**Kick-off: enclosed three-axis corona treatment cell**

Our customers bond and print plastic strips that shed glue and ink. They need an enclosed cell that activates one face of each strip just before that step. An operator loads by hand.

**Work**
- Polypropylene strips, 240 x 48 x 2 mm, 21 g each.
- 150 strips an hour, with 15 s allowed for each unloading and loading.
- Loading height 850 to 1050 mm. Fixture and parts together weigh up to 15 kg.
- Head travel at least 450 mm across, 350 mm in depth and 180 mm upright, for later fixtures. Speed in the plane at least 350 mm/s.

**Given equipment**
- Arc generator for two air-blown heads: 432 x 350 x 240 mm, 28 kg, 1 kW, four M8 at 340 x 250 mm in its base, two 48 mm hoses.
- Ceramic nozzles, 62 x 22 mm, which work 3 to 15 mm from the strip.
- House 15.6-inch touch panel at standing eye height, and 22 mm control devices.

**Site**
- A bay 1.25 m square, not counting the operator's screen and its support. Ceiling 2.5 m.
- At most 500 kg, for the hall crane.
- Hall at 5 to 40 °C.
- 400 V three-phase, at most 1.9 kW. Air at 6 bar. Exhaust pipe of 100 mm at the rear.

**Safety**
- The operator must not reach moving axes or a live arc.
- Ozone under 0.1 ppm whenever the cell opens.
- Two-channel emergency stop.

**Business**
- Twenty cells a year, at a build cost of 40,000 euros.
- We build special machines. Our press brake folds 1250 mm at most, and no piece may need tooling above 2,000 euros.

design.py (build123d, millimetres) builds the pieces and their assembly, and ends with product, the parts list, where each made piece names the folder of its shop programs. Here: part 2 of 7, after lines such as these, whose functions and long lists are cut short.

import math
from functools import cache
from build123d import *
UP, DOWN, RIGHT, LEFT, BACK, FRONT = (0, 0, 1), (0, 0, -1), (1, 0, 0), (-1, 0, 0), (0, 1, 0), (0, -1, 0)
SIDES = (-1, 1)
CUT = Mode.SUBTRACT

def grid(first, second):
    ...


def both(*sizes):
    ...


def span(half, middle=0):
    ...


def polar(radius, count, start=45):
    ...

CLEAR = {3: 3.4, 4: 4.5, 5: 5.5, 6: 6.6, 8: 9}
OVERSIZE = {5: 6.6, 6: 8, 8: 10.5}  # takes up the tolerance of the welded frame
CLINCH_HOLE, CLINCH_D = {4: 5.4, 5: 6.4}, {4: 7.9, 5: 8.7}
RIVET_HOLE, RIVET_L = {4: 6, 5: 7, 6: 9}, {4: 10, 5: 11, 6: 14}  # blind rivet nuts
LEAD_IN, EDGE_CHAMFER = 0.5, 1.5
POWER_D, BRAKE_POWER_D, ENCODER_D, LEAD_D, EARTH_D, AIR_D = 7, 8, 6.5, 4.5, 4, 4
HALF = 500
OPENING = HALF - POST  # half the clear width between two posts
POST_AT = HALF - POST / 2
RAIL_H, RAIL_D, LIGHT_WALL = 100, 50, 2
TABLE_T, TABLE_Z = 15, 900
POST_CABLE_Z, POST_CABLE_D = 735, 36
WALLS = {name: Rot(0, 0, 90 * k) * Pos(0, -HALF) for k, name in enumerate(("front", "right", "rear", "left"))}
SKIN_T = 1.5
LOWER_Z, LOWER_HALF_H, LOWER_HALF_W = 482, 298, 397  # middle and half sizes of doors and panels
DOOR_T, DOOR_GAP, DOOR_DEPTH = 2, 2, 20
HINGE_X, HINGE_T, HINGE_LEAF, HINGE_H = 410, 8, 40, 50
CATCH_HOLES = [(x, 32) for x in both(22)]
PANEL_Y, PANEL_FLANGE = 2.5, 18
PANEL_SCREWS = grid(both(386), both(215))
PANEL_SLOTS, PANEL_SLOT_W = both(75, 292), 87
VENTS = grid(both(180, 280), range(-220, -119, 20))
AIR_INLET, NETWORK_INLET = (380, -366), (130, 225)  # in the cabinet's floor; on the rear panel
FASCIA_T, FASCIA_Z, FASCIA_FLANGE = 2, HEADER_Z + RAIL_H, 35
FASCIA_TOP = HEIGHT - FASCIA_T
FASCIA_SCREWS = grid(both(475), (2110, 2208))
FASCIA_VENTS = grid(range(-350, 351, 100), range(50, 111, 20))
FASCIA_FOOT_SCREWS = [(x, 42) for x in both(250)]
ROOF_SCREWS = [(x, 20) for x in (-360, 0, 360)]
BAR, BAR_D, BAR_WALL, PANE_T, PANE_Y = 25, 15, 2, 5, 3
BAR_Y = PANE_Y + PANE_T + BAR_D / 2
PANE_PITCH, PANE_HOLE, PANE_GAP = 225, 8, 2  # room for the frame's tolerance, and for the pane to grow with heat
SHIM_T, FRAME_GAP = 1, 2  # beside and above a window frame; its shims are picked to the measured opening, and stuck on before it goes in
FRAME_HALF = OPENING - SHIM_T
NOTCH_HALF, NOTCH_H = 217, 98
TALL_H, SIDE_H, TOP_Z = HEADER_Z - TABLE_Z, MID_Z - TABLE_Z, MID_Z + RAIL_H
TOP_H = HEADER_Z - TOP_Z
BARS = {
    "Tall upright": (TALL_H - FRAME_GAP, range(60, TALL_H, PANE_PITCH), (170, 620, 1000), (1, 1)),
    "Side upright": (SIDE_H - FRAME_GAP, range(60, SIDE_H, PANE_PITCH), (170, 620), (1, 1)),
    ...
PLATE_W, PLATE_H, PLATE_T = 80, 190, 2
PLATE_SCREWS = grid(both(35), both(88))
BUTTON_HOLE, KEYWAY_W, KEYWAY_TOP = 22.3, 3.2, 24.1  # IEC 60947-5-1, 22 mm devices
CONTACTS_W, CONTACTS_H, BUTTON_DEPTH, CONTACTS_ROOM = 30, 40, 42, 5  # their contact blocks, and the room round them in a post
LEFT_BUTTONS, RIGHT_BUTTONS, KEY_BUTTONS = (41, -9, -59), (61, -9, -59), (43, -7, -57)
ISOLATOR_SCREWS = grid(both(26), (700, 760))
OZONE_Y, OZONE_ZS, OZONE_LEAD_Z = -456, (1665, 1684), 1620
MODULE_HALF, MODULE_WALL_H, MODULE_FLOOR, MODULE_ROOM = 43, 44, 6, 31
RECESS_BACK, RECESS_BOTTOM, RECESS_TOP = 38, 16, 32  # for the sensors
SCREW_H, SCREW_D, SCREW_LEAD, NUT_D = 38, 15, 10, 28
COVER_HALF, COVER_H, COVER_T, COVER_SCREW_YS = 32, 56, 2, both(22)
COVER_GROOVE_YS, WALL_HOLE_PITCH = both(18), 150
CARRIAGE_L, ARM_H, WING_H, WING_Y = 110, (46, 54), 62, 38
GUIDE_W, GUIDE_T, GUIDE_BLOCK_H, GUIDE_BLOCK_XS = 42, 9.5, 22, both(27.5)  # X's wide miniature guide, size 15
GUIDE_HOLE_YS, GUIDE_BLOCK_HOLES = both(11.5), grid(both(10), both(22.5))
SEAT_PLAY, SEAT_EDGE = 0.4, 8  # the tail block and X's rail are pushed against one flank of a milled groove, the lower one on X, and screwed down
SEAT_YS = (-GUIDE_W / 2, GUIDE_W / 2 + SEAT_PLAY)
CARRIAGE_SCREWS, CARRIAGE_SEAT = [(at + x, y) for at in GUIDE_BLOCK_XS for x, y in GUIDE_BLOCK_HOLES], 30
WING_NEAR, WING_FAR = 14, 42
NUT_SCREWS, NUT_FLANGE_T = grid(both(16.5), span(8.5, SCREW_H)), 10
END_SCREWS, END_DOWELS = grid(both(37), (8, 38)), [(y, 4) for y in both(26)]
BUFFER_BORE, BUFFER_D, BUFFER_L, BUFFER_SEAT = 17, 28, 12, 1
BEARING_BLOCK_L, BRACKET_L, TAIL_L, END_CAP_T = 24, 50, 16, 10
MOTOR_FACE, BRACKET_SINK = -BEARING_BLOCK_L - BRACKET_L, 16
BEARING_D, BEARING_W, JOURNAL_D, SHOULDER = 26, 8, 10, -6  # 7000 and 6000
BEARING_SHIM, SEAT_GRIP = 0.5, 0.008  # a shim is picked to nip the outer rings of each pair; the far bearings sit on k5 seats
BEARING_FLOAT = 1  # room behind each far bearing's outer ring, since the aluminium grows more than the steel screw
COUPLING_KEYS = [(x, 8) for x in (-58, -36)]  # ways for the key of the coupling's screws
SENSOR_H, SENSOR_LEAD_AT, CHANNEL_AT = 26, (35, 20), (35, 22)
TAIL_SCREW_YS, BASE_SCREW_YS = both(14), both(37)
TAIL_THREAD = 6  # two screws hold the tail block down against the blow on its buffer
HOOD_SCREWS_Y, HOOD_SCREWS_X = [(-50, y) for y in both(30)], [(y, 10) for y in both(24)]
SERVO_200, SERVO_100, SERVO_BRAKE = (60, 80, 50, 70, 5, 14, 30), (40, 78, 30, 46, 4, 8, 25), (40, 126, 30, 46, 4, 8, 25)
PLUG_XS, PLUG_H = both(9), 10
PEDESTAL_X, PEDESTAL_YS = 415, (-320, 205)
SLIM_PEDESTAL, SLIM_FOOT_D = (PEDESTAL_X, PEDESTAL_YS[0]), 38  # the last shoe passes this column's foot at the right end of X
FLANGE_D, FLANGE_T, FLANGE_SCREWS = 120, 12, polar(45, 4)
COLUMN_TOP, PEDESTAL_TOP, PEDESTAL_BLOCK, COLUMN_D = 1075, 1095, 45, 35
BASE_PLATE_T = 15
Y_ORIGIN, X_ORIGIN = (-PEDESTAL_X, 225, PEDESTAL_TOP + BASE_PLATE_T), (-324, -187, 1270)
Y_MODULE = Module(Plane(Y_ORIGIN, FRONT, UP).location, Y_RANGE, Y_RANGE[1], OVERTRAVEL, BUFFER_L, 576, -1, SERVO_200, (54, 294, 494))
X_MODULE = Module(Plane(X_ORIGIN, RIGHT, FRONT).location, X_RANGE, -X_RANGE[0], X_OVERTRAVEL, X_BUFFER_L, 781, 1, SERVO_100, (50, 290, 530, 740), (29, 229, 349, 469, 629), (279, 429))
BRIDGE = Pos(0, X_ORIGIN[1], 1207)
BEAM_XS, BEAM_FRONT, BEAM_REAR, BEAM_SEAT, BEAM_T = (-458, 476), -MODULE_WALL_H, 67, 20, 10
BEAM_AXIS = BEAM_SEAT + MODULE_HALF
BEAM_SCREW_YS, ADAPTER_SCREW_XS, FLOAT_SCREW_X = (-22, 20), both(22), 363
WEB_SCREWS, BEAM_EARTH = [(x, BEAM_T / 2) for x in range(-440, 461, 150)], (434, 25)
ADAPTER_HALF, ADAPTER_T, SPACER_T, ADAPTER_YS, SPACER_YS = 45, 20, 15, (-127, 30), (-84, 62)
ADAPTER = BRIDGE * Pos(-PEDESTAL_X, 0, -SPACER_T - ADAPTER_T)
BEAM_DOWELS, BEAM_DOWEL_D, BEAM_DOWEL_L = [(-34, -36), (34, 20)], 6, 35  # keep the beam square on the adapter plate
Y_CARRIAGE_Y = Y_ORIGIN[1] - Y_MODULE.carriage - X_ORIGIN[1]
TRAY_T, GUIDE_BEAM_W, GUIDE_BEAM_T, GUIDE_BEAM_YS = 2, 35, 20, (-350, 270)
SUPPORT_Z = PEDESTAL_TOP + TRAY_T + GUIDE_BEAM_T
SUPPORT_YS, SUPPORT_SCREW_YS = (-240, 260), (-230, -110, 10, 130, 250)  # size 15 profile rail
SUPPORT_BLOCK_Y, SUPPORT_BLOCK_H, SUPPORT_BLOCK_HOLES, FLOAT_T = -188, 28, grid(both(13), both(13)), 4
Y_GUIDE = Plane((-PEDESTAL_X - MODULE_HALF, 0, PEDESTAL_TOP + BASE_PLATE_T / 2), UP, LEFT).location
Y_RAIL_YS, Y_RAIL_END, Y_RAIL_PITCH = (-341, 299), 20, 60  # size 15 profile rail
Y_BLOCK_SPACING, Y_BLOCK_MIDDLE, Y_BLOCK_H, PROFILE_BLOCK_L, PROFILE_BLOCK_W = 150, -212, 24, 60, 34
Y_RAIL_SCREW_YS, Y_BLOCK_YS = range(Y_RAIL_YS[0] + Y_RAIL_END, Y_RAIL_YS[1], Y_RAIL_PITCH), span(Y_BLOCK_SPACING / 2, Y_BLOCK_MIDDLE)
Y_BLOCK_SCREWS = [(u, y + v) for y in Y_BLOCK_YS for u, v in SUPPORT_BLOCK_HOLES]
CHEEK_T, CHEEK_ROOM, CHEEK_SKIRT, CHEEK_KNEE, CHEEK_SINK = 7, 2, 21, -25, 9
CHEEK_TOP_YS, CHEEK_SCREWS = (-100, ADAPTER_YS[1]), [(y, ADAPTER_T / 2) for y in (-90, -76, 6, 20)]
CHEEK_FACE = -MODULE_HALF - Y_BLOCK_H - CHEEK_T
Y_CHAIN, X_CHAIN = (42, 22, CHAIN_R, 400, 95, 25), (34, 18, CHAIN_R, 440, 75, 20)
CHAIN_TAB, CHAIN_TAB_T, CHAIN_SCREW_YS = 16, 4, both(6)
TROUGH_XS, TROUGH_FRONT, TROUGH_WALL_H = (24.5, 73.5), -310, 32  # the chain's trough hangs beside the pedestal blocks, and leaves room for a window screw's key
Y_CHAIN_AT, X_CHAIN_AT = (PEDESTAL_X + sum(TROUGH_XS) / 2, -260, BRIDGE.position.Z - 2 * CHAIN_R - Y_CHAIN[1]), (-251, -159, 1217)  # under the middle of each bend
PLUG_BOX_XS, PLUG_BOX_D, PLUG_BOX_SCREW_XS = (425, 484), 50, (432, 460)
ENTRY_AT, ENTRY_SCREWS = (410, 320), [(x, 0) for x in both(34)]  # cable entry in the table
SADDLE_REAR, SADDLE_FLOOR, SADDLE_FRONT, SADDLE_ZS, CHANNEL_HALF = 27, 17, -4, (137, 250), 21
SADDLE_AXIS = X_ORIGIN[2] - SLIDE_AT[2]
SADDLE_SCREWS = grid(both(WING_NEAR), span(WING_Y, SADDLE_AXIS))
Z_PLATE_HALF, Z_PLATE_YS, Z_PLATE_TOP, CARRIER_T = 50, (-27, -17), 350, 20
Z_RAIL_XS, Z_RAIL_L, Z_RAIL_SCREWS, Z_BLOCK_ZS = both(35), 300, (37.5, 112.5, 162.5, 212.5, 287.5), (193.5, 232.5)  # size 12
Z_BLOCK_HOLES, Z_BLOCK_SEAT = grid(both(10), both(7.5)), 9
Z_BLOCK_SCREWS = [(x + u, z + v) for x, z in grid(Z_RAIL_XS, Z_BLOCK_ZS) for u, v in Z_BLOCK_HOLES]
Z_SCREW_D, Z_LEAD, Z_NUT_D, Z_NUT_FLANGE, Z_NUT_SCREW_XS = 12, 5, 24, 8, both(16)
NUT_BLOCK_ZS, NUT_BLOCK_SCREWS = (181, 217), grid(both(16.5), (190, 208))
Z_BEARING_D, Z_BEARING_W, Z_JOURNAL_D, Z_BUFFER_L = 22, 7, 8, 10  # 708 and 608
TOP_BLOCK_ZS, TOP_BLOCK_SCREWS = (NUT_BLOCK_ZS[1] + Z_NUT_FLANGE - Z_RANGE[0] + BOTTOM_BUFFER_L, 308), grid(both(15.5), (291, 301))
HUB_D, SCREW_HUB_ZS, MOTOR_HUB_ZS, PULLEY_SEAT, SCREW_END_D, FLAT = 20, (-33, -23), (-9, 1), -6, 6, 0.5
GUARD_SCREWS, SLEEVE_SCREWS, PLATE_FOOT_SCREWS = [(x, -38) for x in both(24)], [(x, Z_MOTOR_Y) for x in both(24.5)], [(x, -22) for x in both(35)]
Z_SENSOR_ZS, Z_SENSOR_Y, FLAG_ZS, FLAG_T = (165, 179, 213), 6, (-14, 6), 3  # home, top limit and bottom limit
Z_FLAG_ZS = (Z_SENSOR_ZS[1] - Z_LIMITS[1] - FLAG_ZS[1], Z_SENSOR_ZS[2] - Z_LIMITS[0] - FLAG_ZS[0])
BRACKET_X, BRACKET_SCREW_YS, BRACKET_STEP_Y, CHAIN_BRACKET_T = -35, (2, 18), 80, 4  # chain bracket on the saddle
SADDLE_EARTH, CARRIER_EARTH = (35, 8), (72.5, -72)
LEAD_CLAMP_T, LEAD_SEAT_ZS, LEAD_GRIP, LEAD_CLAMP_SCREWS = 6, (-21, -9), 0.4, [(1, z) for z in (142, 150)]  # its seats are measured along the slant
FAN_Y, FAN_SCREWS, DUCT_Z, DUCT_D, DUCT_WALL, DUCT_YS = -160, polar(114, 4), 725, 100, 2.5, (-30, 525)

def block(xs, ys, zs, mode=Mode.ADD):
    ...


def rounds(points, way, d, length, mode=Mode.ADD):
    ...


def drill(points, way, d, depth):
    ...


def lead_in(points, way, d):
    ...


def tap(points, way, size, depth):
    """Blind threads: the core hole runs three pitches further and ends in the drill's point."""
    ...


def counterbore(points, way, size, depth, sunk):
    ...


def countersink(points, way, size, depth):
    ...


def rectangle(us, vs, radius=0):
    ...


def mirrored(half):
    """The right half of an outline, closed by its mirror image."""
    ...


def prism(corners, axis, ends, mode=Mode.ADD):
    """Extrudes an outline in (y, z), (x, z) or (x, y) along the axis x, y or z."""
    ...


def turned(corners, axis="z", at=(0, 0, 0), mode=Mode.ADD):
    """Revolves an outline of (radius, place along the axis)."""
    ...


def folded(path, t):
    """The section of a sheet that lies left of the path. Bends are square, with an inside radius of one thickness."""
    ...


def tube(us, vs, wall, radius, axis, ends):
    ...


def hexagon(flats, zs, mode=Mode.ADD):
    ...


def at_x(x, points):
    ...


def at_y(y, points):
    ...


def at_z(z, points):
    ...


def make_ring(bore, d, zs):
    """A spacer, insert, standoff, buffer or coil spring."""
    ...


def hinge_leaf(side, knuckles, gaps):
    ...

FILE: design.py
def make_hinge_post_leaf():
    with BuildPart() as part:
        hinge_leaf(1, [(-HINGE_H / 2, -12), (12, HINGE_H / 2)], [span(12)])
        rounds([(0, 0, -12)], UP, 5, 24)
    return part.part


def make_hinge_door_leaf():
    with BuildPart() as part:
        hinge_leaf(-1, [span(11.95)], [(-HINGE_H / 2, -11.95), (11.95, HINGE_H / 2)])
        drill([(0, 0, -12)], UP, 5.1, 24)
    return part.part


def make_door_catch():
    """A magnet meets the sheet of each door under its top flange"""
    with BuildPart() as part:
        block(span(32), (DOOR_DEPTH + 2, 44), (-16, 0))
        for side in SIDES:
            block((side * 10, side * 32), (DOOR_T, 26), (-34, -14))
        drill(at_z(0, CATCH_HOLES), DOWN, CLEAR[4], 16)
    return part.part


def panel():
    low, high, back = -LOWER_HALF_H, LOWER_HALF_H, PANEL_Y + PANEL_FLANGE
    prism(folded([(back, high), (PANEL_Y, high), (PANEL_Y, low), (back, low)], SKIN_T), "x", span(LOWER_HALF_W))
    for x in PANEL_SLOTS:
        block(span(PANEL_SLOT_W / 2, x), (0, back), (low, low + 5), CUT)
    drill(at_y(PANEL_Y, PANEL_SCREWS), BACK, OVERSIZE[8], SKIN_T)


def make_side_panel():
    with BuildPart() as part:
        panel()
    return part.part


def make_rear_panel():
    """Covers the electrics; with the exhaust, the network inlet and vents"""
    with BuildPart() as part:
        panel()
        prism(rectangle(span(DUCT_D / 2 + 1), (DUCT_Z - LOWER_Z - DUCT_D / 2 - 1, LOWER_HALF_H + 60), DUCT_D / 2), "y", (0, PANEL_Y + PANEL_FLANGE), CUT)
        drill(at_y(PANEL_Y, [NETWORK_INLET]), BACK, BUTTON_HOLE, SKIN_T)
        with BuildSketch(Plane.XZ):
            with Locations(*VENTS):
                SlotOverall(80, 6)
        extrude(amount=-PANEL_Y - SKIN_T, mode=CUT)
    return part.part


def clear_of_posts(half, zs):
    """Ends a fascia's flange short of the posts; its wall runs on over them."""
    flange = OPENING - 5
    for side in SIDES:
        block((side * flange, side * half), (-FASCIA_T, RAIL_D), zs, CUT)
        block((side * (flange + 2.5), side * half), (-FASCIA_T, 0), zs)


FASCIA_RELIEF = 2 * FASCIA_T + 1.5


def end_fascia():
    top = FASCIA_TOP - FASCIA_Z
    prism(folded([(FASCIA_FLANGE, top), (-FASCIA_T, top), (-FASCIA_T, 0)], FASCIA_T), "x", span(HALF + FASCIA_T))
    clear_of_posts(HALF + FASCIA_T, (top - FASCIA_RELIEF, top))
    drill([(x, 0, z - FASCIA_Z) for x, z in FASCIA_SCREWS], FRONT, OVERSIZE[5], FASCIA_T)
    drill(at_z(top, ROOF_SCREWS), DOWN, CLINCH_HOLE[5], FASCIA_T)


def make_front_fascia():
    with BuildPart() as part:
        end_fascia()
    return part.part


def make_rear_fascia():
    """Lets in the air that the exhaust draws, ahead of the generator's blower"""
    with BuildPart() as part:
        end_fascia()
        with BuildSketch(Plane.XZ):
            with Locations(*FASCIA_VENTS):
                SlotOverall(80, 8)
        extrude(amount=FASCIA_T, mode=CUT)
    return part.part


def make_side_fascia():
    top = FASCIA_TOP - FASCIA_Z
    with BuildPart() as part:
        prism(folded([(FASCIA_FLANGE, top), (-FASCIA_T, top), (-FASCIA_T, 0), (RAIL_D, 0)], FASCIA_T), "x", span(HALF))
        clear_of_posts(HALF, (top - FASCIA_RELIEF, top))
        clear_of_posts(HALF, (0, FASCIA_RELIEF))
        drill(at_z(top, ROOF_SCREWS), DOWN, CLINCH_HOLE[5], FASCIA_T)
        drill(at_z(0, FASCIA_FOOT_SCREWS), UP, CLEAR[4], FASCIA_T)
    return part.part


def make_roof():
    with BuildPart() as part:
        prism(rectangle(span(HALF - 1), span(HALF - 1), 2), "z", (-FASCIA_T, 0))
        drill([(at * Pos(p)).position for at in WALLS.values() for p in ROOF_SCREWS], DOWN, OVERSIZE[5], FASCIA_T)
        drill(at_z(0, grid(both(POST_AT), both(POST_AT))), DOWN, 22, FASCIA_T)
    return part.part


# ================================================================ windows
def window_bar(name):
    """Along x, with the frame's outer edge at z = 0."""
    length, pane_screws, post_screws, (first, last) = BARS[name]
    with BuildPart() as part:
        tube(span(BAR_D / 2), (0, BAR), BAR_WALL, BAR_WALL, "x", (0, length))
        prism([(0, 0), (length, 0), (length - last * BAR, BAR), (first * BAR, BAR)], "y", span(BAR), Mode.INTERSECT)
        drill([(x, -BAR_D / 2, BAR / 2) for x in pane_screws], BACK, RIVET_HOLE[5], BAR_D)  # through both walls, so that a bar serves either hand
        if post_screws:  # the heads pass the inner wall and bear on the outer one
            drill([(x, 0, 0) for x in post_screws], UP, OVERSIZE[5], BAR_WALL)
            drill([(x, 0, BAR) for x in post_screws], DOWN, 10, BAR_WALL)
    return part.part


def make_tall_upright():
    return window_bar("Tall upright")


def make_side_upright():
    return window_bar("Side upright")


def make_short_upright():
    return window_bar("Short upright")


def make_cross_bar():
    return window_bar("Cross bar")


def make_sill_bar():
    return window_bar("Sill bar")


def make_notch_post():
    return window_bar("Notch post")


def make_notch_bar():
    return window_bar("Notch bar")


def bar_place(x, z, along, inward):
    return Plane((x, BAR_Y, z), along, inward).location


def window(upright, height, notch=False):
    """The bars of one window frame, as (name, place), from the middle of its sill."""
    bars = [(upright, bar_place(side * FRAME_HALF, 0, UP, (-side, 0, 0))) for side in SIDES] + [("Cross bar", bar_place(-FRAME_HALF, height - FRAME_GAP, RIGHT, DOWN))]
    if not notch:
        return bars + [("Cross bar", bar_place(-FRAME_HALF, 0, RIGHT, UP))]
    for side in SIDES:
        bars += [("Sill bar", bar_place(side * FRAME_HALF, 0, (-side, 0, 0), UP)), ("Notch post", bar_place(side * (NOTCH_HALF + BAR), 0, UP, (-side, 0, 0)))]
    return bars + [("Notch bar", bar_place(-NOTCH_HALF - BAR, NOTCH_H + BAR, RIGHT, DOWN))]


FRONT_WINDOW, REAR_WINDOW = window("Tall upright", TALL_H, notch=True), window("Tall upright", TALL_H)
SIDE_WINDOW, TOP_WINDOW = window("Side upright", SIDE_H), window("Short upright", TOP_H)


def pane_screws(bars):
    spots = [(at * Pos(x, 0, BAR / 2)).position for name, at in bars for x in BARS[name][1]]
    return [(p.X, PANE_Y, p.Z) for p in spots]


def pane(bars, height, notch=False):
    half, low, high = OPENING - PANE_GAP, PANE_GAP, height - PANE_GAP
    cut_out = [(-NOTCH_HALF, low), (-NOTCH_HALF, NOTCH_H, 3.5), (NOTCH_HALF, NOTCH_H, 3.5), (NOTCH_HALF, low)] if notch else []
    with BuildPart() as part:
        prism([(-half, low), *cut_out, (half, low), (half, high), (-half, high)], "y", (PANE_Y, PANE_Y + PANE_T))
        drill(pane_screws(bars), BACK, PANE_HOLE, PANE_T)
    return part.part


def make_front_pane():
    return pane(FRONT_WINDOW, TALL_H, notch=True)


def make_rear_pane():
    return pane(REAR_WINDOW, TALL_H)


def make_side_pane():
    return pane(SIDE_WINDOW, SIDE_H)


def make_top_pane():
    return pane(TOP_WINDOW, TOP_H)


# ================================================================ controls
KEYWAY = (0, KEYWAY_TOP - BUTTON_HOLE / 2)


def button_plate(buttons):
    with BuildPart() as part:
        prism(rectangle(span(PLATE_W / 2), span(PLATE_H / 2), 1), "y", (-PLATE_T, 0))
        drill(at_y(0, PLATE_SCREWS), FRONT, CLEAR[3], PLATE_T)
        for z in buttons:
            drill([(0, 0, z)], FRONT, BUTTON_HOLE, PLATE_T)
            block(span(KEYWAY_W / 2), (-PLATE_T, 0), [z + v for v in KEYWAY], CUT)
    return part.part


def make_left_button_plate():
    return button_plate(LEFT_BUTTONS)


def make_stop_plate():
    return button_plate(RIGHT_BUTTONS)


def make_key_plate():
    return button_plate(KEY_BUTTONS)


def make_blank_cover():
    return button_plate(())


def operator(head):
    """A 22 mm device along z from the plate's face; its legend lies under the bezel, and a lug in the keyway keeps it from turning."""
    with BuildPart() as part:
        turned([(0, -18), (10.5, -18), (11, -17), (11, -15), (10.5, -15), (10.5, -13), (11, -13), (11, 0.8), (14.5, 0.8), *head])
        block(span(KEYWAY_W / 2 - 0.1), (0, KEYWAY[1] - 0.2), (-PLATE_T, 0.8))
    return part.part


def make_contact_block():
    """Latches in the groove of its device"""
    with BuildPart() as part:
        prism(rectangle(span(CONTACTS_W / 2), span(CONTACTS_H / 2), 2), "z", (-BUTTON_DEPTH, -11))
        turned([(0, -18), (11.05, -18), (11.05, -15), (10.55, -15), (11.05, -13), (11.05, -11), (0, -11)], mode=CUT)
    return part.part


def make_push_button():
    return operator([(14.5, 8, 1), (12, 8), (12, 13, 1.5), (0, 13)])


def make_selector():
    return operator([(14.5, 4, 1), (9, 4), (9, 6, 1), (0, 6)])


def make_emergency_stop():
    return operator([(14.5, 14), (10, 14), (10, 26), (20, 26), (20, 38, 5), (0, 42)])


def make_key_switch():
    return operator([(14.5, 12, 2), (0, 12)])


def make_key():
    with BuildPart() as part:
        block(span(1.2), span(4), (12, 22))
        prism(rectangle((-30, 8), (20, 44), 8), "x", span(2.5))
        drill([(-2.5, -20, 32)], RIGHT, 9, 5)
    return part.part


def legend_hole():
    drill([(0, 0, 0)], UP, BUTTON_HOLE, 0.8)
    block(span(KEYWAY_W / 2), KEYWAY, (0, 0.8), CUT)


def make_legend():
    with BuildPart() as part:
        rounds([(0, 0, 0)], UP, 28, 0.8)
        block(span(5), (0, 17), (0, 0.8))
        prism(rectangle(span(13.5), (16, 30), 1.5), "z", (0, 2.5))
        legend_hole()
    return part.part


def make_stop_legend():
    with BuildPart() as part:
        rounds([(0, 0, 0)], UP, 66, 0.8)
        legend_hole()
    return part.part


def make_bulkhead(bore):
    with BuildPart() as part:
        turned([(bore / 2, -20), (11, -20), (11, 0), (14, 0), (14, 4), (9, 4), (9, 16), (bore / 2, 16)])
    return part.part


def make_grommet(hole, wall):
    """From the face of its wall; a tapered lip snaps in behind it"""
    r = hole / 2
    with BuildPart() as part:
        turned([(r - 2, -wall - 2), (r - 0.5, -wall - 2), (r + 0.8, -wall), (r, -wall), (r, 0), (r + 2, 0), (r + 2, 1.5, 1), (r - 2, 1.5, 0.5)])
    return part.part


def make_isolator():
    with BuildPart() as part:
        prism(rectangle(span(33), (690, 770), 5), "y", (0, 48))
        rounds([(0, 48, 730)], BACK, 50, 4)
        prism(rectangle(span(6), span(24, 730), 4), "y", (52, 66))
        rounds([(0, 24, 690)], DOWN, 24, 18)
        drill([(0, 0, POST_CABLE_Z)], BACK, POST_CABLE_D + 8, 2)
        counterbore(at_y(48, ISOLATOR_SCREWS), FRONT, 4, 48, 38)
    return part.part


def make_ozone_switch():
    """A diffusion cell that watches the chamber's air, as a check on the timed purge."""
    with BuildPart() as part:
        prism(rectangle(span(9), (OZONE_ZS[0] - 8, OZONE_ZS[1] + 8), 2), "x", (0, 28))
        counterbore([(28, 0, z) for z in OZONE_ZS], LEFT, 4, 28, 8)
    return part.part


# ================================================================ pedestals and the two guides of Y
def make_pedestal_flange():
    with BuildPart() as part:
        rounds([(0, 0, 0)], UP, FLANGE_D, FLANGE_T)
        drill([(0, 0, 0)], UP, 30.3, FLANGE_T)
        drill(at_z(0, FLANGE_SCREWS), UP, CLEAR[8], FLANGE_T)
    return part.part


# diameter and height over the table of each corner, from the column's ends inward
COLUMN_H, COLUMN_SHANK, COLUMN_THREAD = COLUMN_TOP - TABLE_Z, COLUMN_D - 0.05, (8, 23)
COLUMN_FOOT = [(28, 2), (30, 3), (30, FLANGE_T), (56, FLANGE_T), (56, 78)]
COLUMN_HEAD = [(COLUMN_SHANK - 2, COLUMN_H), (COLUMN_SHANK, COLUMN_H - 1), (COLUMN_SHANK, 79), (54, 79)]
SLIM_FOOT = [(min(d, SLIM_FOOT_D), z) for d, z in COLUMN_FOOT]
SLIM_HEAD = [(min(d, SLIM_FOOT_D - 2), z) for d, z in COLUMN_HEAD]


def column(foot, head):
    with BuildPart() as part:
        turned([(0, foot[0][1]), *((d / 2, z) for d, z in foot + head[::-1]), (0, head[0][1])])
        tap([(0, 0, head[0][1])], DOWN, *COLUMN_THREAD)
    return part.part


def make_pedestal_column():
    return column(COLUMN_FOOT, COLUMN_HEAD)


def make_slim_column():
    return column(SLIM_FOOT, SLIM_HEAD)


def make_pedestal_block():
    socket = PEDESTAL_BLOCK - (PEDESTAL_TOP - COLUMN_TOP)
    with BuildPart() as part:
        prism(rectangle(span(PEDESTAL_BLOCK / 2), span(PEDESTAL_BLOCK / 2), 1), "z", (-PEDESTAL_BLOCK, 0))
        drill([(0, 0, -PEDESTAL_BLOCK)], UP, COLUMN_D, socket)
        lead_in([(0, 0, -PEDESTAL_BLOCK)], UP, COLUMN_D)
        drill([(0, 0, 0)], DOWN, CLEAR[8], PEDESTAL_BLOCK)
    return part.part


def make_base_plate():
    with BuildPart() as part:
        prism(rectangle((MOTOR_FACE, Y_MODULE.length + END_CAP_T), span(MODULE_HALF), 2), "z", (-BASE_PLATE_T, 0))
        countersink([(Y_ORIGIN[1] - y, 0, 0) for y in PEDESTAL_YS], DOWN, 8, BASE_PLATE_T)
        drill(at_z(0, Y_MODULE.base_screws), DOWN, CLEAR[5], BASE_PLATE_T)
        drill(at_z(0, COUPLING_KEYS), DOWN, 8, BASE_PLATE_T)
        tap([(Y_ORIGIN[1] - y, -MODULE_HALF, -BASE_PLATE_T / 2) for y in Y_RAIL_SCREW_YS], BACK, 4, 9)
    return part.part


def chain_screws(chain, at, turn, moving):
    """The screws of a chain's fixed or moving end, on the face that its tab lies on."""
    width, height, radius, lower, upper, pitch = chain
    x, z = (upper + CHAIN_TAB / 2, 2 * radius + height) if moving else (lower + CHAIN_TAB / 2, 0)
    return [(Pos(at) * Rot(0, 0, turn) * Pos(x, y, z)).position for y in CHAIN_SCREW_YS]


def make_chain_tray():
    inner, outer, floor = *TROUGH_XS, Y_CHAIN_AT[2] - TRAY_T - PEDESTAL_TOP
    with BuildPart() as part:
        prism(folded([(-GUIDE_BEAM_W / 2, 0), (inner, 0), (inner, floor), (outer, floor), (outer, floor + TROUGH_WALL_H)], TRAY_T), "y", GUIDE_BEAM_YS)
        block((GUIDE_BEAM_W / 2, outer), (GUIDE_BEAM_YS[0], TROUGH_FRONT), (floor, TRAY_T), CUT)
        drill([(0, y, 0) for y in PEDESTAL_YS], UP, CLEAR[8], TRAY_T)
        drill([p - Vector(PEDESTAL_X, 0, PEDESTAL_TOP) for p in chain_screws(Y_CHAIN, Y_CHAIN_AT, 90, False)], DOWN, CLEAR[4], TRAY_T)
    return part.part


def make_guide_beam():
    with BuildPart() as part:
        block(span(GUIDE_BEAM_W / 2), GUIDE_BEAM_YS, (-GUIDE_BEAM_T, 0))
        countersink([(0, y, 0) for y in PEDESTAL_YS], DOWN, 8, GUIDE_BEAM_T)
        tap([(0, y, 0) for y in SUPPORT_SCREW_YS], DOWN, 4, 9)
    return part.part


SUPPORT_SECTION = mirrored([(7.5, 0), (7.5, 6), (6, 7.5), (6, 9.5), (7.5, 11), (7.5, 15)])


def profile_rail(ends, screws):
    with BuildPart() as part:
        prism(SUPPORT_SECTION, "y", ends)
        counterbore([(0, y, 15) for y in screws], DOWN, 4, 15, 6)
    return part.part


def make_support_rail():
    return profile_rail(SUPPORT_YS, SUPPORT_SCREW_YS)

def make_y_rail():
    return profile_rail(Y_RAIL_YS, Y_RAIL_SCREW_YS)


def profile_block(height, thread):
    with BuildPart() as part:
        block(span(PROFILE_BLOCK_W / 2), span(PROFILE_BLOCK_L / 2), (4.3, height))
        prism([(u + math.copysign(0.05, u), v + 0.05 * (v > 12)) for u, v in SUPPORT_SECTION], "y", span(PROFILE_BLOCK_L / 2), CUT)
        drill(at_z(height, SUPPORT_BLOCK_HOLES), DOWN, 4, thread)
    return part.part


def make_support_block():
    return profile_block(SUPPORT_BLOCK_H, 7)


def make_y_guide_block():
    return profile_block(Y_BLOCK_H, 6)


def make_floating_bracket():
    """Its web gives sideways, so that the two rails never fight"""
    top, screw = BRIDGE.position.Z - SUPPORT_Z - SUPPORT_BLOCK_H, FLOAT_SCREW_X - PEDESTAL_X
    with BuildPart() as part:
        prism(folded([(screw - 12, top - FLOAT_T), (-32, top - FLOAT_T), (-32, 0), (19, 0)], FLOAT_T), "y", span(32))
        drill(at_z(0, SUPPORT_BLOCK_HOLES), UP, CLEAR[4], FLOAT_T)
        drill([(screw, BRIDGE.position.Y + y - SUPPORT_BLOCK_Y, top) for y in BEAM_SCREW_YS], DOWN, CLEAR[6], FLOAT_T)
    return part.part


def make_chain(chain, moving):
    """An energy chain along x from under the middle of its bend. Its links roll from one run into the other; it is drawn as a run that lies and a bend that travels"""
    width, height, radius, lower, upper, pitch = chain
    top = 2 * radius + height

    def band(inset):
        out, inner = radius + height / 2 - inset, radius - height / 2 + inset
        low, high = top / 2 - out, top / 2 + out
        return [(lower, low), (lower, top / 2 - inner), (-inner, top / 2 - inner, inner - 0.01), (-inner, top / 2 + inner, inner - 0.01), (upper, top / 2 + inner),
                (upper, high), (-out, high, out - 0.01), (-out, low, out - 0.01)]

    links = [Pos(x, 0, z) for length, z in ((lower, height / 2), (upper, top - height / 2)) for x in range(pitch // 2, length - 8, pitch)]
    links += [Pos(0, 0, top / 2) * Rot(0, angle, 0) * Pos(0, 0, -radius) for angle in range(10, 180, 20)]
    with BuildPart() as part:
        prism(band(0), "y", span(width / 2))
        prism(band(2), "y", span(width / 2 - 3), CUT)
        with Locations(*links):
            Box(pitch * 0.4, width - 6, height + 4, mode=CUT)
            with Locations(*[(0, y, 0) for y in both(width / 2)]):
                Cylinder(height / 4, 2, rotation=(90, 0, 0), mode=CUT)
        for length, zs in ((lower, (0, CHAIN_TAB_T)), (upper, (top - CHAIN_TAB_T, top))):
            block((length, length + CHAIN_TAB), span(width / 2), zs)
            drill([(length + CHAIN_TAB / 2, y, zs[0]) for y in CHAIN_SCREW_YS], UP, 4, CHAIN_TAB_T)
        block((-top, lower + CHAIN_TAB), span(width), (height + 0.6, top) if moving else (0, height + 0.5), Mode.INTERSECT)
    return part.part


ENTRY_HOLES = [(x, y) for y in both(6) for x in (-18, -6, 6, 18)]
ENTRY_DS = (POWER_D, ENCODER_D, BRAKE_POWER_D, ENCODER_D, LEAD_D, LEAD_D, AIR_D, EARTH_D)


def make_cable_entry():
    with BuildPart() as part:
        prism(rectangle(span(41), span(17), 5), "z", (0, 10))
        for hole, d in zip(ENTRY_HOLES, ENTRY_DS):
            drill(at_z(0, [hole]), UP, d + 0.5, 10)
        drill(at_z(0, ENTRY_SCREWS), UP, CLEAR[5], 10)
    return part.part


# ================================================================ linear modules
def stepped(top, half=COVER_HALF):
    """The outline of what closes a module's end."""
    return mirrored([(MODULE_HALF, 0, 1), (MODULE_HALF, MODULE_WALL_H, 1), (half, MODULE_WALL_H, 7.5), (half, top)])


def module_body(module):
    """Milled from bar, with square ends; two dowels locate the bearing block."""
    length = (0, module.length)
    with BuildPart() as part:
        block(length, span(MODULE_HALF), (0, MODULE_WALL_H))
        block(length, span(MODULE_ROOM), (SEAT_EDGE, MODULE_WALL_H), CUT)
        block(length, SEAT_YS, (MODULE_FLOOR, SEAT_EDGE), CUT)
        block(length, span(RECESS_BACK), (RECESS_BOTTOM, RECESS_TOP), CUT)
        drill(at_x(0, END_DOWELS), RIGHT, 4, 11)
        tap(at_z(MODULE_WALL_H, module.wall_holes), DOWN, 4, 6.5)
        tap(at_x(0, END_SCREWS), RIGHT, 5, 14)
        tap(at_x(module.length, END_SCREWS), LEFT, 5, 14)
        tap(at_z(0, module.base_screws), UP, 5, 11)
        if module.guide_screws:
            drill(at_z(0, module.guide_screws), UP, 4, MODULE_FLOOR)
        countersink([(module.tail + TAIL_L / 2, y, 0) for y in TAIL_SCREW_YS], UP, TAIL_THREAD, MODULE_FLOOR)
        drill([(x, module.side * MODULE_HALF, SENSOR_H) for x in (*module.sensors, *module.clips)], (0, -module.side, 0), CLEAR[3], MODULE_HALF - RECESS_BACK)
    return part.part


def make_y_body():
    return module_body(Y_MODULE)


def make_x_body():
    return module_body(X_MODULE)


def module_cover(module):
    with BuildPart() as part:
        prism(rectangle((-BEARING_BLOCK_L, module.length + END_CAP_T), span(COVER_HALF), 1), "z", (0, COVER_T))
        drill(at_z(0, module.cover_screws), UP, CLEAR[3], COVER_T)
        for y in COVER_GROOVE_YS:
            block((-BEARING_BLOCK_L, module.length + END_CAP_T), span(0.15, y), (COVER_T - 0.3, COVER_T), CUT)
    return part.part


def make_y_cover():
    return module_cover(Y_MODULE)


def make_x_cover():
    return module_cover(X_MODULE)


def guide_section(play):
    half, top = GUIDE_W / 2 + play, MODULE_FLOOR + GUIDE_T + play
    return mirrored([(half, MODULE_FLOOR), (half, 11), (half - 1.2, 12.2), (half, 13.4), (half, top)])


def make_guide_rail(module):
    with BuildPart() as part:
        prism(guide_section(0), "x", (2, module.tail - 2))
        counterbore(at_z(MODULE_FLOOR + GUIDE_T, module.guide_screws), DOWN, 4, GUIDE_T, 4.5)
    return part.part


def make_guide_block():
    with BuildPart() as part:
        block(span(27), span(30), (9.4, GUIDE_BLOCK_H))
        prism(guide_section(0.05), "x", span(27), CUT)
        drill(at_z(GUIDE_BLOCK_H, GUIDE_BLOCK_HOLES), DOWN, 4, 5.5)
    return part.part


def make_carriage():
    """Its arms pass under the cover, and its wings rise on both sides of it."""
    end, core, wing = -CARRIAGE_L / 2, MODULE_ROOM - 1.5, COVER_HALF + 1
    with BuildPart() as part:
        prism(mirrored([(core, GUIDE_BLOCK_H), (core, ARM_H[0]), (MODULE_HALF, ARM_H[0]), (MODULE_HALF, WING_H), (wing, WING_H), (wing, ARM_H[1])]), "x", span(CARRIAGE_L / 2))
        drill([(end, 0, SCREW_H)], RIGHT, NUT_D, 36)
        lead_in([(end, 0, SCREW_H)], RIGHT, NUT_D)
        drill([(end, 0, SCREW_H)], RIGHT, 18, CARRIAGE_L)
        tap(at_x(end, NUT_SCREWS), RIGHT, 4, 7.5)
        counterbore(at_z(ARM_H[1], CARRIAGE_SCREWS), DOWN, 4, ARM_H[1] - GUIDE_BLOCK_H, ARM_H[1] - CARRIAGE_SEAT)
        drill(at_z(WING_H, grid(both(WING_NEAR, WING_FAR), both(WING_Y))), DOWN, 5, WING_H - ARM_H[0])
        drill([(0, y, WING_H) for y in both(WING_Y)], DOWN, 4, WING_H - ARM_H[0])  # reamed for dowels
    return part.part


def make_ball_screw(module):
    r, journal, tail, seat = SCREW_D / 2, JOURNAL_D / 2, (JOURNAL_D + SEAT_GRIP) / 2, module.tail + TAIL_L - BEARING_W
    with BuildPart() as part:
        turned([(0, -43), (3.5, -43), (4, -42.5), (4, -30), (journal, -30), (journal, SHOULDER), (r - 0.5, SHOULDER), (r, SHOULDER + 0.5), (r, seat - 0.5), (r - 0.5, seat),
                (tail, seat), (tail, seat + BEARING_W + 0.5), (tail - 0.5, seat + BEARING_W + 1), (0, seat + BEARING_W + 1)], "x")
    return part.part


def make_ball_nut():
    """From the face of its flange, which bears on the carriage."""
    with BuildPart() as part:
        rounds([(0, 0, 0)], LEFT, 46, NUT_FLANGE_T)
        block((-NUT_FLANGE_T, 0), span(23), span(NUT_D / 2), Mode.INTERSECT)
        rounds([(0, 0, 0)], RIGHT, NUT_D - 0.04, 34)
        drill([(-NUT_FLANGE_T, 0, 0)], RIGHT, SCREW_D + 0.1, 44)
        drill([(0, y, z - SCREW_H) for y, z in NUT_SCREWS], LEFT, CLEAR[4], NUT_FLANGE_T)
    return part.part


def channels():
    """Ways for the sensors' lead and the purge air, through the bearing block and the motor bracket."""
    return [(y, CHANNEL_AT[1]) for y in both(CHANNEL_AT[0])]


def buffer_seat(way, thickness):
    drill([(0, 0, SCREW_H)], way, BUFFER_BORE, thickness)
    drill([(0, 0, SCREW_H)], way, BUFFER_D + 0.5, BUFFER_SEAT)


def make_bearing_block():
    rear = -BEARING_BLOCK_L
    with BuildPart() as part:
        prism(stepped(COVER_H), "x", (rear, 0))
        drill([(rear, 0, SCREW_H)], RIGHT, BEARING_D, SHOULDER - rear)
        lead_in([(rear, 0, SCREW_H)], RIGHT, BEARING_D)
        drill([(rear, 0, SCREW_H)], RIGHT, 22, SHOULDER - rear + 1)
        buffer_seat(LEFT, BEARING_BLOCK_L)
        drill(at_x(0, END_DOWELS), LEFT, 4, BEARING_BLOCK_L)  # reamed with the bearings' seat
        drill(at_x(0, END_SCREWS), LEFT, CLEAR[5], BEARING_BLOCK_L)
        drill(at_x(0, channels()), LEFT, 8, BEARING_BLOCK_L)
        tap([(rear / 2, y, COVER_H) for y in COVER_SCREW_YS], DOWN, 3, 7)
    return part.part


def make_tail_block():
    """Its tongue stands in the body's groove, on X against the same flank as the rail."""
    half, shoulder = MODULE_ROOM - 0.5, SEAT_EDGE + 4
    with BuildPart() as part:
        prism(mirrored([(GUIDE_W / 2, MODULE_FLOOR, 0.5), (GUIDE_W / 2, shoulder, 3.5), (half, shoulder, 1), (half, COVER_H, 1)]), "x", (0, TAIL_L))
        drill([(TAIL_L, 0, SCREW_H)], LEFT, BEARING_D, BEARING_W + BEARING_FLOAT)
        lead_in([(TAIL_L, 0, SCREW_H)], LEFT, BEARING_D)
        buffer_seat(RIGHT, TAIL_L)
        tap([(TAIL_L / 2, y, MODULE_FLOOR) for y in TAIL_SCREW_YS], UP, TAIL_THREAD, 12)
    return part.part


AIR_PORT_H = 20


def end_cap(air_port):
    with BuildPart() as part:
        prism(stepped(COVER_H), "x", (0, END_CAP_T))
        counterbore(at_x(END_CAP_T, END_SCREWS), LEFT, 5, END_CAP_T, 5.5)
        tap([(END_CAP_T / 2, y, COVER_H) for y in COVER_SCREW_YS], DOWN, 3, 7)
        if air_port:
            drill([(0, 0, AIR_PORT_H)], RIGHT, 5, END_CAP_T)
    return part.part


def make_y_end_cap():
    return end_cap(False)


def make_x_end_cap():
    return end_cap(True)


def make_air_fitting():
    with BuildPart() as part:
        rounds([(0, 0, -5)], UP, 5, 5)
        hexagon(8, (0, 4))
        rounds([(0, 0, 4)], UP, 8, 11)
        rounds([(0, 0, 10)], RIGHT, 8, 14)
        drill([(0, 0, -5)], UP, 2.5, 15)
    return part.part


def motor_screws(servo):
    return polar(servo[3] / 2, 4)


def motor_bracket(servo, corners):
    """Its spigot centres it on the bearing block and clamps the outer rings through the shim."""
    flange, length, pilot, circle, screw, shaft, reach = servo
    face = [(MOTOR_FACE, 0, SCREW_H)]
    prism(corners, "x", (MOTOR_FACE, -BEARING_BLOCK_L))
    rounds([(-BEARING_BLOCK_L, 0, SCREW_H)], RIGHT, BEARING_D - 0.04, BEARING_BLOCK_L + SHOULDER - 2 * BEARING_W - BEARING_SHIM)
    drill(face, RIGHT, 22, BRACKET_L + 2)
    drill(face, RIGHT, 30, BRACKET_L - 4)
    drill(face, RIGHT, pilot, 4)
    lead_in(face, RIGHT, pilot)
    counterbore(at_x(MOTOR_FACE, END_SCREWS), RIGHT, 5, BRACKET_L, BRACKET_SINK)
    drill(at_x(MOTOR_FACE, channels()), RIGHT, 8, BRACKET_L)
    tap([(MOTOR_FACE, y, SCREW_H + z) for y, z in motor_screws(servo)], RIGHT, screw, 12)
    drill(at_z(0, COUPLING_KEYS), UP, 8, SCREW_H)


Y_HOOD_H, X_HOOD_H, HOOD_END = 70, 62, (-167, -165)


def make_y_motor_bracket():
    with BuildPart() as part:
        motor_bracket(SERVO_200, mirrored([(MODULE_HALF, 0), (MODULE_HALF, Y_HOOD_H, 2)]))
        tap(at_z(Y_HOOD_H, HOOD_SCREWS_Y), DOWN, 4, 8)
    return part.part


def make_x_motor_bracket():
    with BuildPart() as part:
        motor_bracket(SERVO_100, stepped(X_HOOD_H))
        tap(at_x(MOTOR_FACE, HOOD_SCREWS_X), RIGHT, 4, 12)
    return part.part


def make_y_motor_hood():
    half, top, end = MODULE_HALF + SKIN_T + 0.2, Y_HOOD_H + SKIN_T, HOOD_END[0]
    with BuildPart() as part:
        prism(folded([(half, 4), (half, top), (-half, top), (-half, 4)], SKIN_T), "x", (end + 4, -BEARING_BLOCK_L))
        prism(folded([(MOTOR_FACE, top), (end, top), (end, 4)], SKIN_T), "y", span(half - 4))
        drill(at_z(top, HOOD_SCREWS_Y), DOWN, CLEAR[4], SKIN_T)
    return part.part


def make_x_motor_hood():
    end, wall, screws = HOOD_END[1], 2.5, HOOD_SCREWS_X
    with BuildPart() as part:
        prism(stepped(X_HOOD_H), "x", (end, MOTOR_FACE))
        prism(mirrored([(MODULE_HALF - wall, wall), (MODULE_HALF - wall, MODULE_WALL_H - wall), (COVER_HALF - wall, MODULE_WALL_H - wall, 10), (COVER_HALF - wall, X_HOOD_H - wall)]),
              "x", (end + wall, MOTOR_FACE), CUT)
        for y, z in screws:
            block((MOTOR_FACE - 6, MOTOR_FACE), span(5.5, y), (1, z + 5))
        drill(at_x(MOTOR_FACE, screws), LEFT, CLEAR[4], 6)
        drill(at_x(end, screws), RIGHT, 9, wall)  # for the key
        prism(rectangle((end + 3, end + 20), (-16, 38), 3), "z", (0, wall), CUT)  # for the leads
    return part.part


def make_stator(servo):
    """A servo motor's case, along z from its face, with the plugs for power and encoder on its end."""
    flange, length, pilot, circle, screw, shaft, reach = servo
    with BuildPart() as part:
        prism(rectangle(span(flange / 2), span(flange / 2), 4), "z", (-length, 0))
        for x, y in motor_screws(servo):
            way = (math.copysign(6, x), math.copysign(6, y))
            prism(rectangle(span(screw + 6, x + way[0]), span(screw + 6, y + way[1]), screw), "z", (-length, -6), CUT)
        drill(at_z(0, motor_screws(servo)), DOWN, CLEAR[screw], 6)
        rounds([(0, 0, 0)], UP, pilot - 0.04, 2.5)
        for x in PLUG_XS:
            block(span(6, x), (-10, 8), (-length - PLUG_H, -length))
        drill([(0, 0, 2.5)], DOWN, shaft + 0.1, length - 12)
        drill([(0, 0, -10)], DOWN, flange / 2 + 1, 45)
    return part.part


def make_rotor(servo, flat=False):
    flange, length, pilot, circle, screw, shaft, reach = servo
    with BuildPart() as part:
        rounds([(0, 0, reach)], DOWN, shaft, reach + length - 15)
        chamfer(part.faces().sort_by(Axis.Z)[-1].edges(), LEAD_IN)
        rounds([(0, 0, -10.05)], DOWN, flange / 2, 44.9)
        if flat:
            block((shaft / 2 - FLAT, shaft), span(shaft), (6, reach), CUT)
    return part.part


def make_coupling(servo):
    """A disc coupling with two clamp hubs, along x."""
    with BuildPart() as part:
        turned([(4, -31), (13, -31), (13, -42), (11, -42), (11, -52), (13, -52), (13, -63), (servo[5] / 2, -63), (servo[5] / 2, -43.5), (4, -43.5)], "x")
    return part.part


def make_buffer(length):
    return make_ring(BUFFER_BORE, BUFFER_D, (-BUFFER_SEAT, length))


def make_axis_sensor():
    """Along z from the recess's back, about its screw."""
    with BuildPart() as part:
        block(span(12), (-9, 5), (0, 6))
        drill([(0, 0, 0)], UP, 3, 6)
    return part.part


def make_lead_clip():
    with BuildPart() as part:
        block(span(5), (-9.5, 5), (0, 6))
        drill([(0, 0, 0)], UP, 3, 6)
        drill([(-5, SENSOR_LEAD_AT[1] - SENSOR_H, 3)], RIGHT, 3.6, 10)
    return part.part


# ================================================================ bridge
def make_adapter_plate():
    with BuildPart() as part:
        prism(rectangle(span(ADAPTER_HALF), ADAPTER_YS, 2), "z", (0, ADAPTER_T))
        counterbore(at_z(ADAPTER_T, grid(both(WING_Y), span(WING_FAR, Y_CARRIAGE_Y))), DOWN, 5, ADAPTER_T, 6)
        drill([(x, Y_CARRIAGE_Y, 0) for x in both(WING_Y)], UP, 4, ADAPTER_T)  # reamed for dowels
        drill(at_z(0, grid(ADAPTER_SCREW_XS, BEAM_SCREW_YS)), UP, 6, ADAPTER_T)
        drill(at_z(0, BEAM_DOWELS), UP, BEAM_DOWEL_D, ADAPTER_T)  # reamed
        tap(at_x(-ADAPTER_HALF, CHEEK_SCREWS), RIGHT, 6, 12)
    return part.part


def make_guide_cheek():
    """Drawn from the adapter plate's origin. It hangs on that plate's side, clear of the module and its hood, and its thin skirt lies on the Y guide blocks"""
    _, shift, rail = Y_GUIDE.position - ADAPTER.position
    front, rear = span((Y_BLOCK_SPACING + PROFILE_BLOCK_L) / 2, Y_BLOCK_MIDDLE + shift)
    low = rail - CHEEK_SKIRT
    with BuildPart() as part:
        prism([(front, low, 3), (rear, low, 3), (rear, CHEEK_KNEE, 3), (CHEEK_TOP_YS[1], ADAPTER_T, 3), (CHEEK_TOP_YS[0], ADAPTER_T, 3), (front, CHEEK_KNEE, 3)], "x", (CHEEK_FACE, -ADAPTER_HALF))
        block((-ADAPTER_HALF - CHEEK_ROOM, -ADAPTER_HALF), (front, rear), (low, 0), CUT)
        block((CHEEK_FACE + CHEEK_T, -ADAPTER_HALF), (front, rear), (low, rail + PROFILE_BLOCK_W / 2 + CHEEK_ROOM), CUT)
        counterbore(at_x(CHEEK_FACE, CHEEK_SCREWS), RIGHT, 6, -ADAPTER_HALF - CHEEK_FACE, CHEEK_SINK)
        countersink([(CHEEK_FACE, y + shift, rail + z) for z, y in Y_BLOCK_SCREWS], RIGHT, 4, CHEEK_T)
    return part.part


def make_spacer_plate():
    with BuildPart() as part:
        prism(rectangle(span(40), SPACER_YS, 2), "z", (-SPACER_T, 0))
        drill(at_z(0, grid(ADAPTER_SCREW_XS, BEAM_SCREW_YS)), DOWN, CLEAR[6], SPACER_T)
        drill(at_z(0, BEAM_DOWELS), DOWN, BEAM_DOWEL_D, SPACER_T)  # reamed
    return part.part


BEAM_SCREW_XS = [*(x - PEDESTAL_X for x in ADAPTER_SCREW_XS), FLOAT_SCREW_X]
BEAM_TOP = BEAM_AXIS + MODULE_HALF + 1


def make_bridge_beam():
    """A seat for the X module, and a step behind it for the web and the chain."""
    origin = BRIDGE.position
    with BuildPart() as part:
        block(BEAM_XS, (BEAM_FRONT, BEAM_REAR), (0, BEAM_SEAT))
        block(BEAM_XS, (0, BEAM_REAR), (BEAM_T, BEAM_SEAT), CUT)
        for y, thick in zip(BEAM_SCREW_YS, (BEAM_SEAT, BEAM_T)):
            countersink([(x, y, thick) for x in BEAM_SCREW_XS], DOWN, 6, thick)
        drill([(x - PEDESTAL_X, y, 0) for x, y in BEAM_DOWELS], UP, BEAM_DOWEL_D, BEAM_SEAT)  # reamed
        countersink(at_z(0, WEB_SCREWS), UP, 5, BEAM_T)
        countersink([p - origin + Vector(0, 0, BEAM_T) for p in chain_screws(Y_CHAIN, Y_CHAIN_AT, 90, True)], DOWN, 4, BEAM_T)
        drill([p - origin for p in chain_screws(X_CHAIN, X_CHAIN_AT, 0, False)], DOWN, CLEAR[4], BEAM_T)
        drill(at_z(0, [BEAM_EARTH]), UP, 5, BEAM_T)
        tap([(x, BEAM_REAR, BEAM_T / 2) for x in PLUG_BOX_SCREW_XS], FRONT, 4, 11.5)
    return part.part


def make_beam_web():
    """Stands in the beam's step, and carries the X module."""
    with BuildPart() as part:
        block(BEAM_XS, (0, BEAM_T), (BEAM_T, BEAM_TOP))
        tap(at_z(BEAM_T, WEB_SCREWS), UP, 5, 11.5)
        countersink([(X_ORIGIN[0] + x, BEAM_T, BEAM_AXIS + y) for x, y in X_MODULE.base_screws], FRONT, 5, BEAM_T)
        drill([(X_ORIGIN[0] + x, 0, BEAM_AXIS + y) for x, y in COUPLING_KEYS], BACK, 8, BEAM_T)
    return part.part


def make_plug_box():
    with BuildPart() as part:
        prism(rectangle(PLUG_BOX_XS, (-24, 30), 3), "y", (BEAM_REAR, BEAM_REAR + PLUG_BOX_D))
        counterbore([(x, BEAM_REAR + PLUG_BOX_D, BEAM_T / 2) for x in PLUG_BOX_SCREW_XS], FRONT, 4, PLUG_BOX_D, PLUG_BOX_D - 10)
    return part.part


# ================================================================ Z slide
def make_saddle():
    low, high = SADDLE_ZS
    with BuildPart() as part:
        prism(mirrored([(Z_PLATE_HALF, SADDLE_REAR), (Z_PLATE_HALF, SADDLE_FRONT), (CHANNEL_HALF, SADDLE_FRONT), (CHANNEL_HALF, SADDLE_FLOOR)]), "z", SADDLE_ZS)
        counterbore(at_y(SADDLE_FLOOR, SADDLE_SCREWS), BACK, 5, SADDLE_REAR - SADDLE_FLOOR, 5.5)
        drill([(0, SADDLE_FLOOR, z) for z in span(WING_Y, SADDLE_AXIS)], BACK, 4, SADDLE_REAR - SADDLE_FLOOR)  # reamed for dowels
        counterbore(at_y(SADDLE_REAR, Z_BLOCK_SCREWS), FRONT, 3, SADDLE_REAR - SADDLE_FRONT, SADDLE_REAR - Z_BLOCK_SEAT)
        counterbore(at_y(SADDLE_REAR, NUT_BLOCK_SCREWS), FRONT, 4, SADDLE_REAR - SADDLE_FLOOR, 4.5)
        tap([(Z_PLATE_HALF, Z_SENSOR_Y, z) for z in Z_SENSOR_ZS] + at_x(Z_PLATE_HALF, LEAD_CLAMP_SCREWS), LEFT, 3, 7)
        tap([(BRACKET_X, y, high) for y in BRACKET_SCREW_YS], DOWN, 4, 9.5)
        tap(at_z(high, [SADDLE_EARTH]), DOWN, 5, 8.5)
    return part.part


def make_nut_block():
    low, high = NUT_BLOCK_ZS
    with BuildPart() as part:
        prism(rectangle(span(CHANNEL_HALF - 0.05), (-15, SADDLE_FLOOR), 1), "z", NUT_BLOCK_ZS)
        drill([(0, 0, high)], DOWN, Z_NUT_D, high - low - 4)
        lead_in([(0, 0, high)], DOWN, Z_NUT_D)
        drill([(0, 0, high)], DOWN, 14, high - low)
        tap([(x, 0, high) for x in Z_NUT_SCREW_XS], DOWN, 4, 9.5)
        tap(at_y(SADDLE_FLOOR, NUT_BLOCK_SCREWS), FRONT, 4, 8)
    return part.part


def z_rail_section(play):
    half, foot = 6 + play, Z_PLATE_YS[1]
    return mirrored([(half, foot), (half, foot + 4.5), (half - 1, foot + 5.5), (half, foot + 6.5), (half, foot + 8 + play)])


def make_z_rail():
    """Tapped from below."""
    with BuildPart() as part:
        prism(z_rail_section(0), "z", (0, Z_RAIL_L))
        drill([(0, Z_PLATE_YS[1], z) for z in Z_RAIL_SCREWS], BACK, 4, 7)
    return part.part


def make_z_block():
    with BuildPart() as part:
        block(span(13.5), (SADDLE_FRONT - 10, SADDLE_FRONT), span(17.5))
        prism(z_rail_section(0.05), "z", span(17.5), CUT)
        drill(at_y(SADDLE_FRONT, Z_BLOCK_HOLES), FRONT, 3, 4)
    return part.part


def make_z_ball_screw():
    r, journal, low, high = Z_SCREW_D / 2, Z_JOURNAL_D / 2, 2 * Z_BEARING_W, TOP_BLOCK_ZS[1] - Z_BEARING_W
    top, end, foot = (Z_JOURNAL_D + SEAT_GRIP) / 2, SCREW_END_D / 2, SCREW_HUB_ZS[0]
    with BuildPart() as part:
        turned([(0, foot), (end - 0.5, foot), (end, foot + 0.5), (end, PULLEY_SEAT), (journal, PULLEY_SEAT), (journal, low), (r, low), (r, high), (top, high),
                (top, TOP_BLOCK_ZS[1] + 0.5), (top - 0.5, TOP_BLOCK_ZS[1] + 1), (0, TOP_BLOCK_ZS[1] + 1)])
        block((end - FLAT, r), span(r), SCREW_HUB_ZS, CUT)
    return part.part


def make_z_ball_nut():
    with BuildPart() as part:
        rounds([(0, 0, 0)], UP, 40, Z_NUT_FLANGE)
        block(span(20), span(13), (0, Z_NUT_FLANGE), Mode.INTERSECT)
        rounds([(0, 0, 0)], DOWN, Z_NUT_D - 0.04, 30)
        drill([(0, 0, Z_NUT_FLANGE)], DOWN, Z_SCREW_D + 0.1, 30 + Z_NUT_FLANGE)
        drill([(x, 0, 0) for x in Z_NUT_SCREW_XS], UP, CLEAR[4], Z_NUT_FLANGE)
    return part.part


Z_RAIL_HOLES = [(x, CARRIER_T + z) for x, z in grid(Z_RAIL_XS, Z_RAIL_SCREWS)]


def make_upright_plate():
    front, rear = Z_PLATE_YS
    with BuildPart() as part:
        prism(rectangle(span(Z_PLATE_HALF), (CARRIER_T, Z_PLATE_TOP), 1), "y", Z_PLATE_YS)
        counterbore(at_y(front, Z_RAIL_HOLES + TOP_BLOCK_SCREWS), BACK, 4, rear - front, 4)
        drill([(-12, front, Z_PLATE_TOP - 10)], BACK, 4.5, rear - front)  # for a cable tie
        tap(at_z(CARRIER_T, PLATE_FOOT_SCREWS), UP, 5, 12)
        tap([(Z_PLATE_HALF, (front + rear) / 2, z) for z in Z_FLAG_ZS], LEFT, 3, 7)
    return part.part
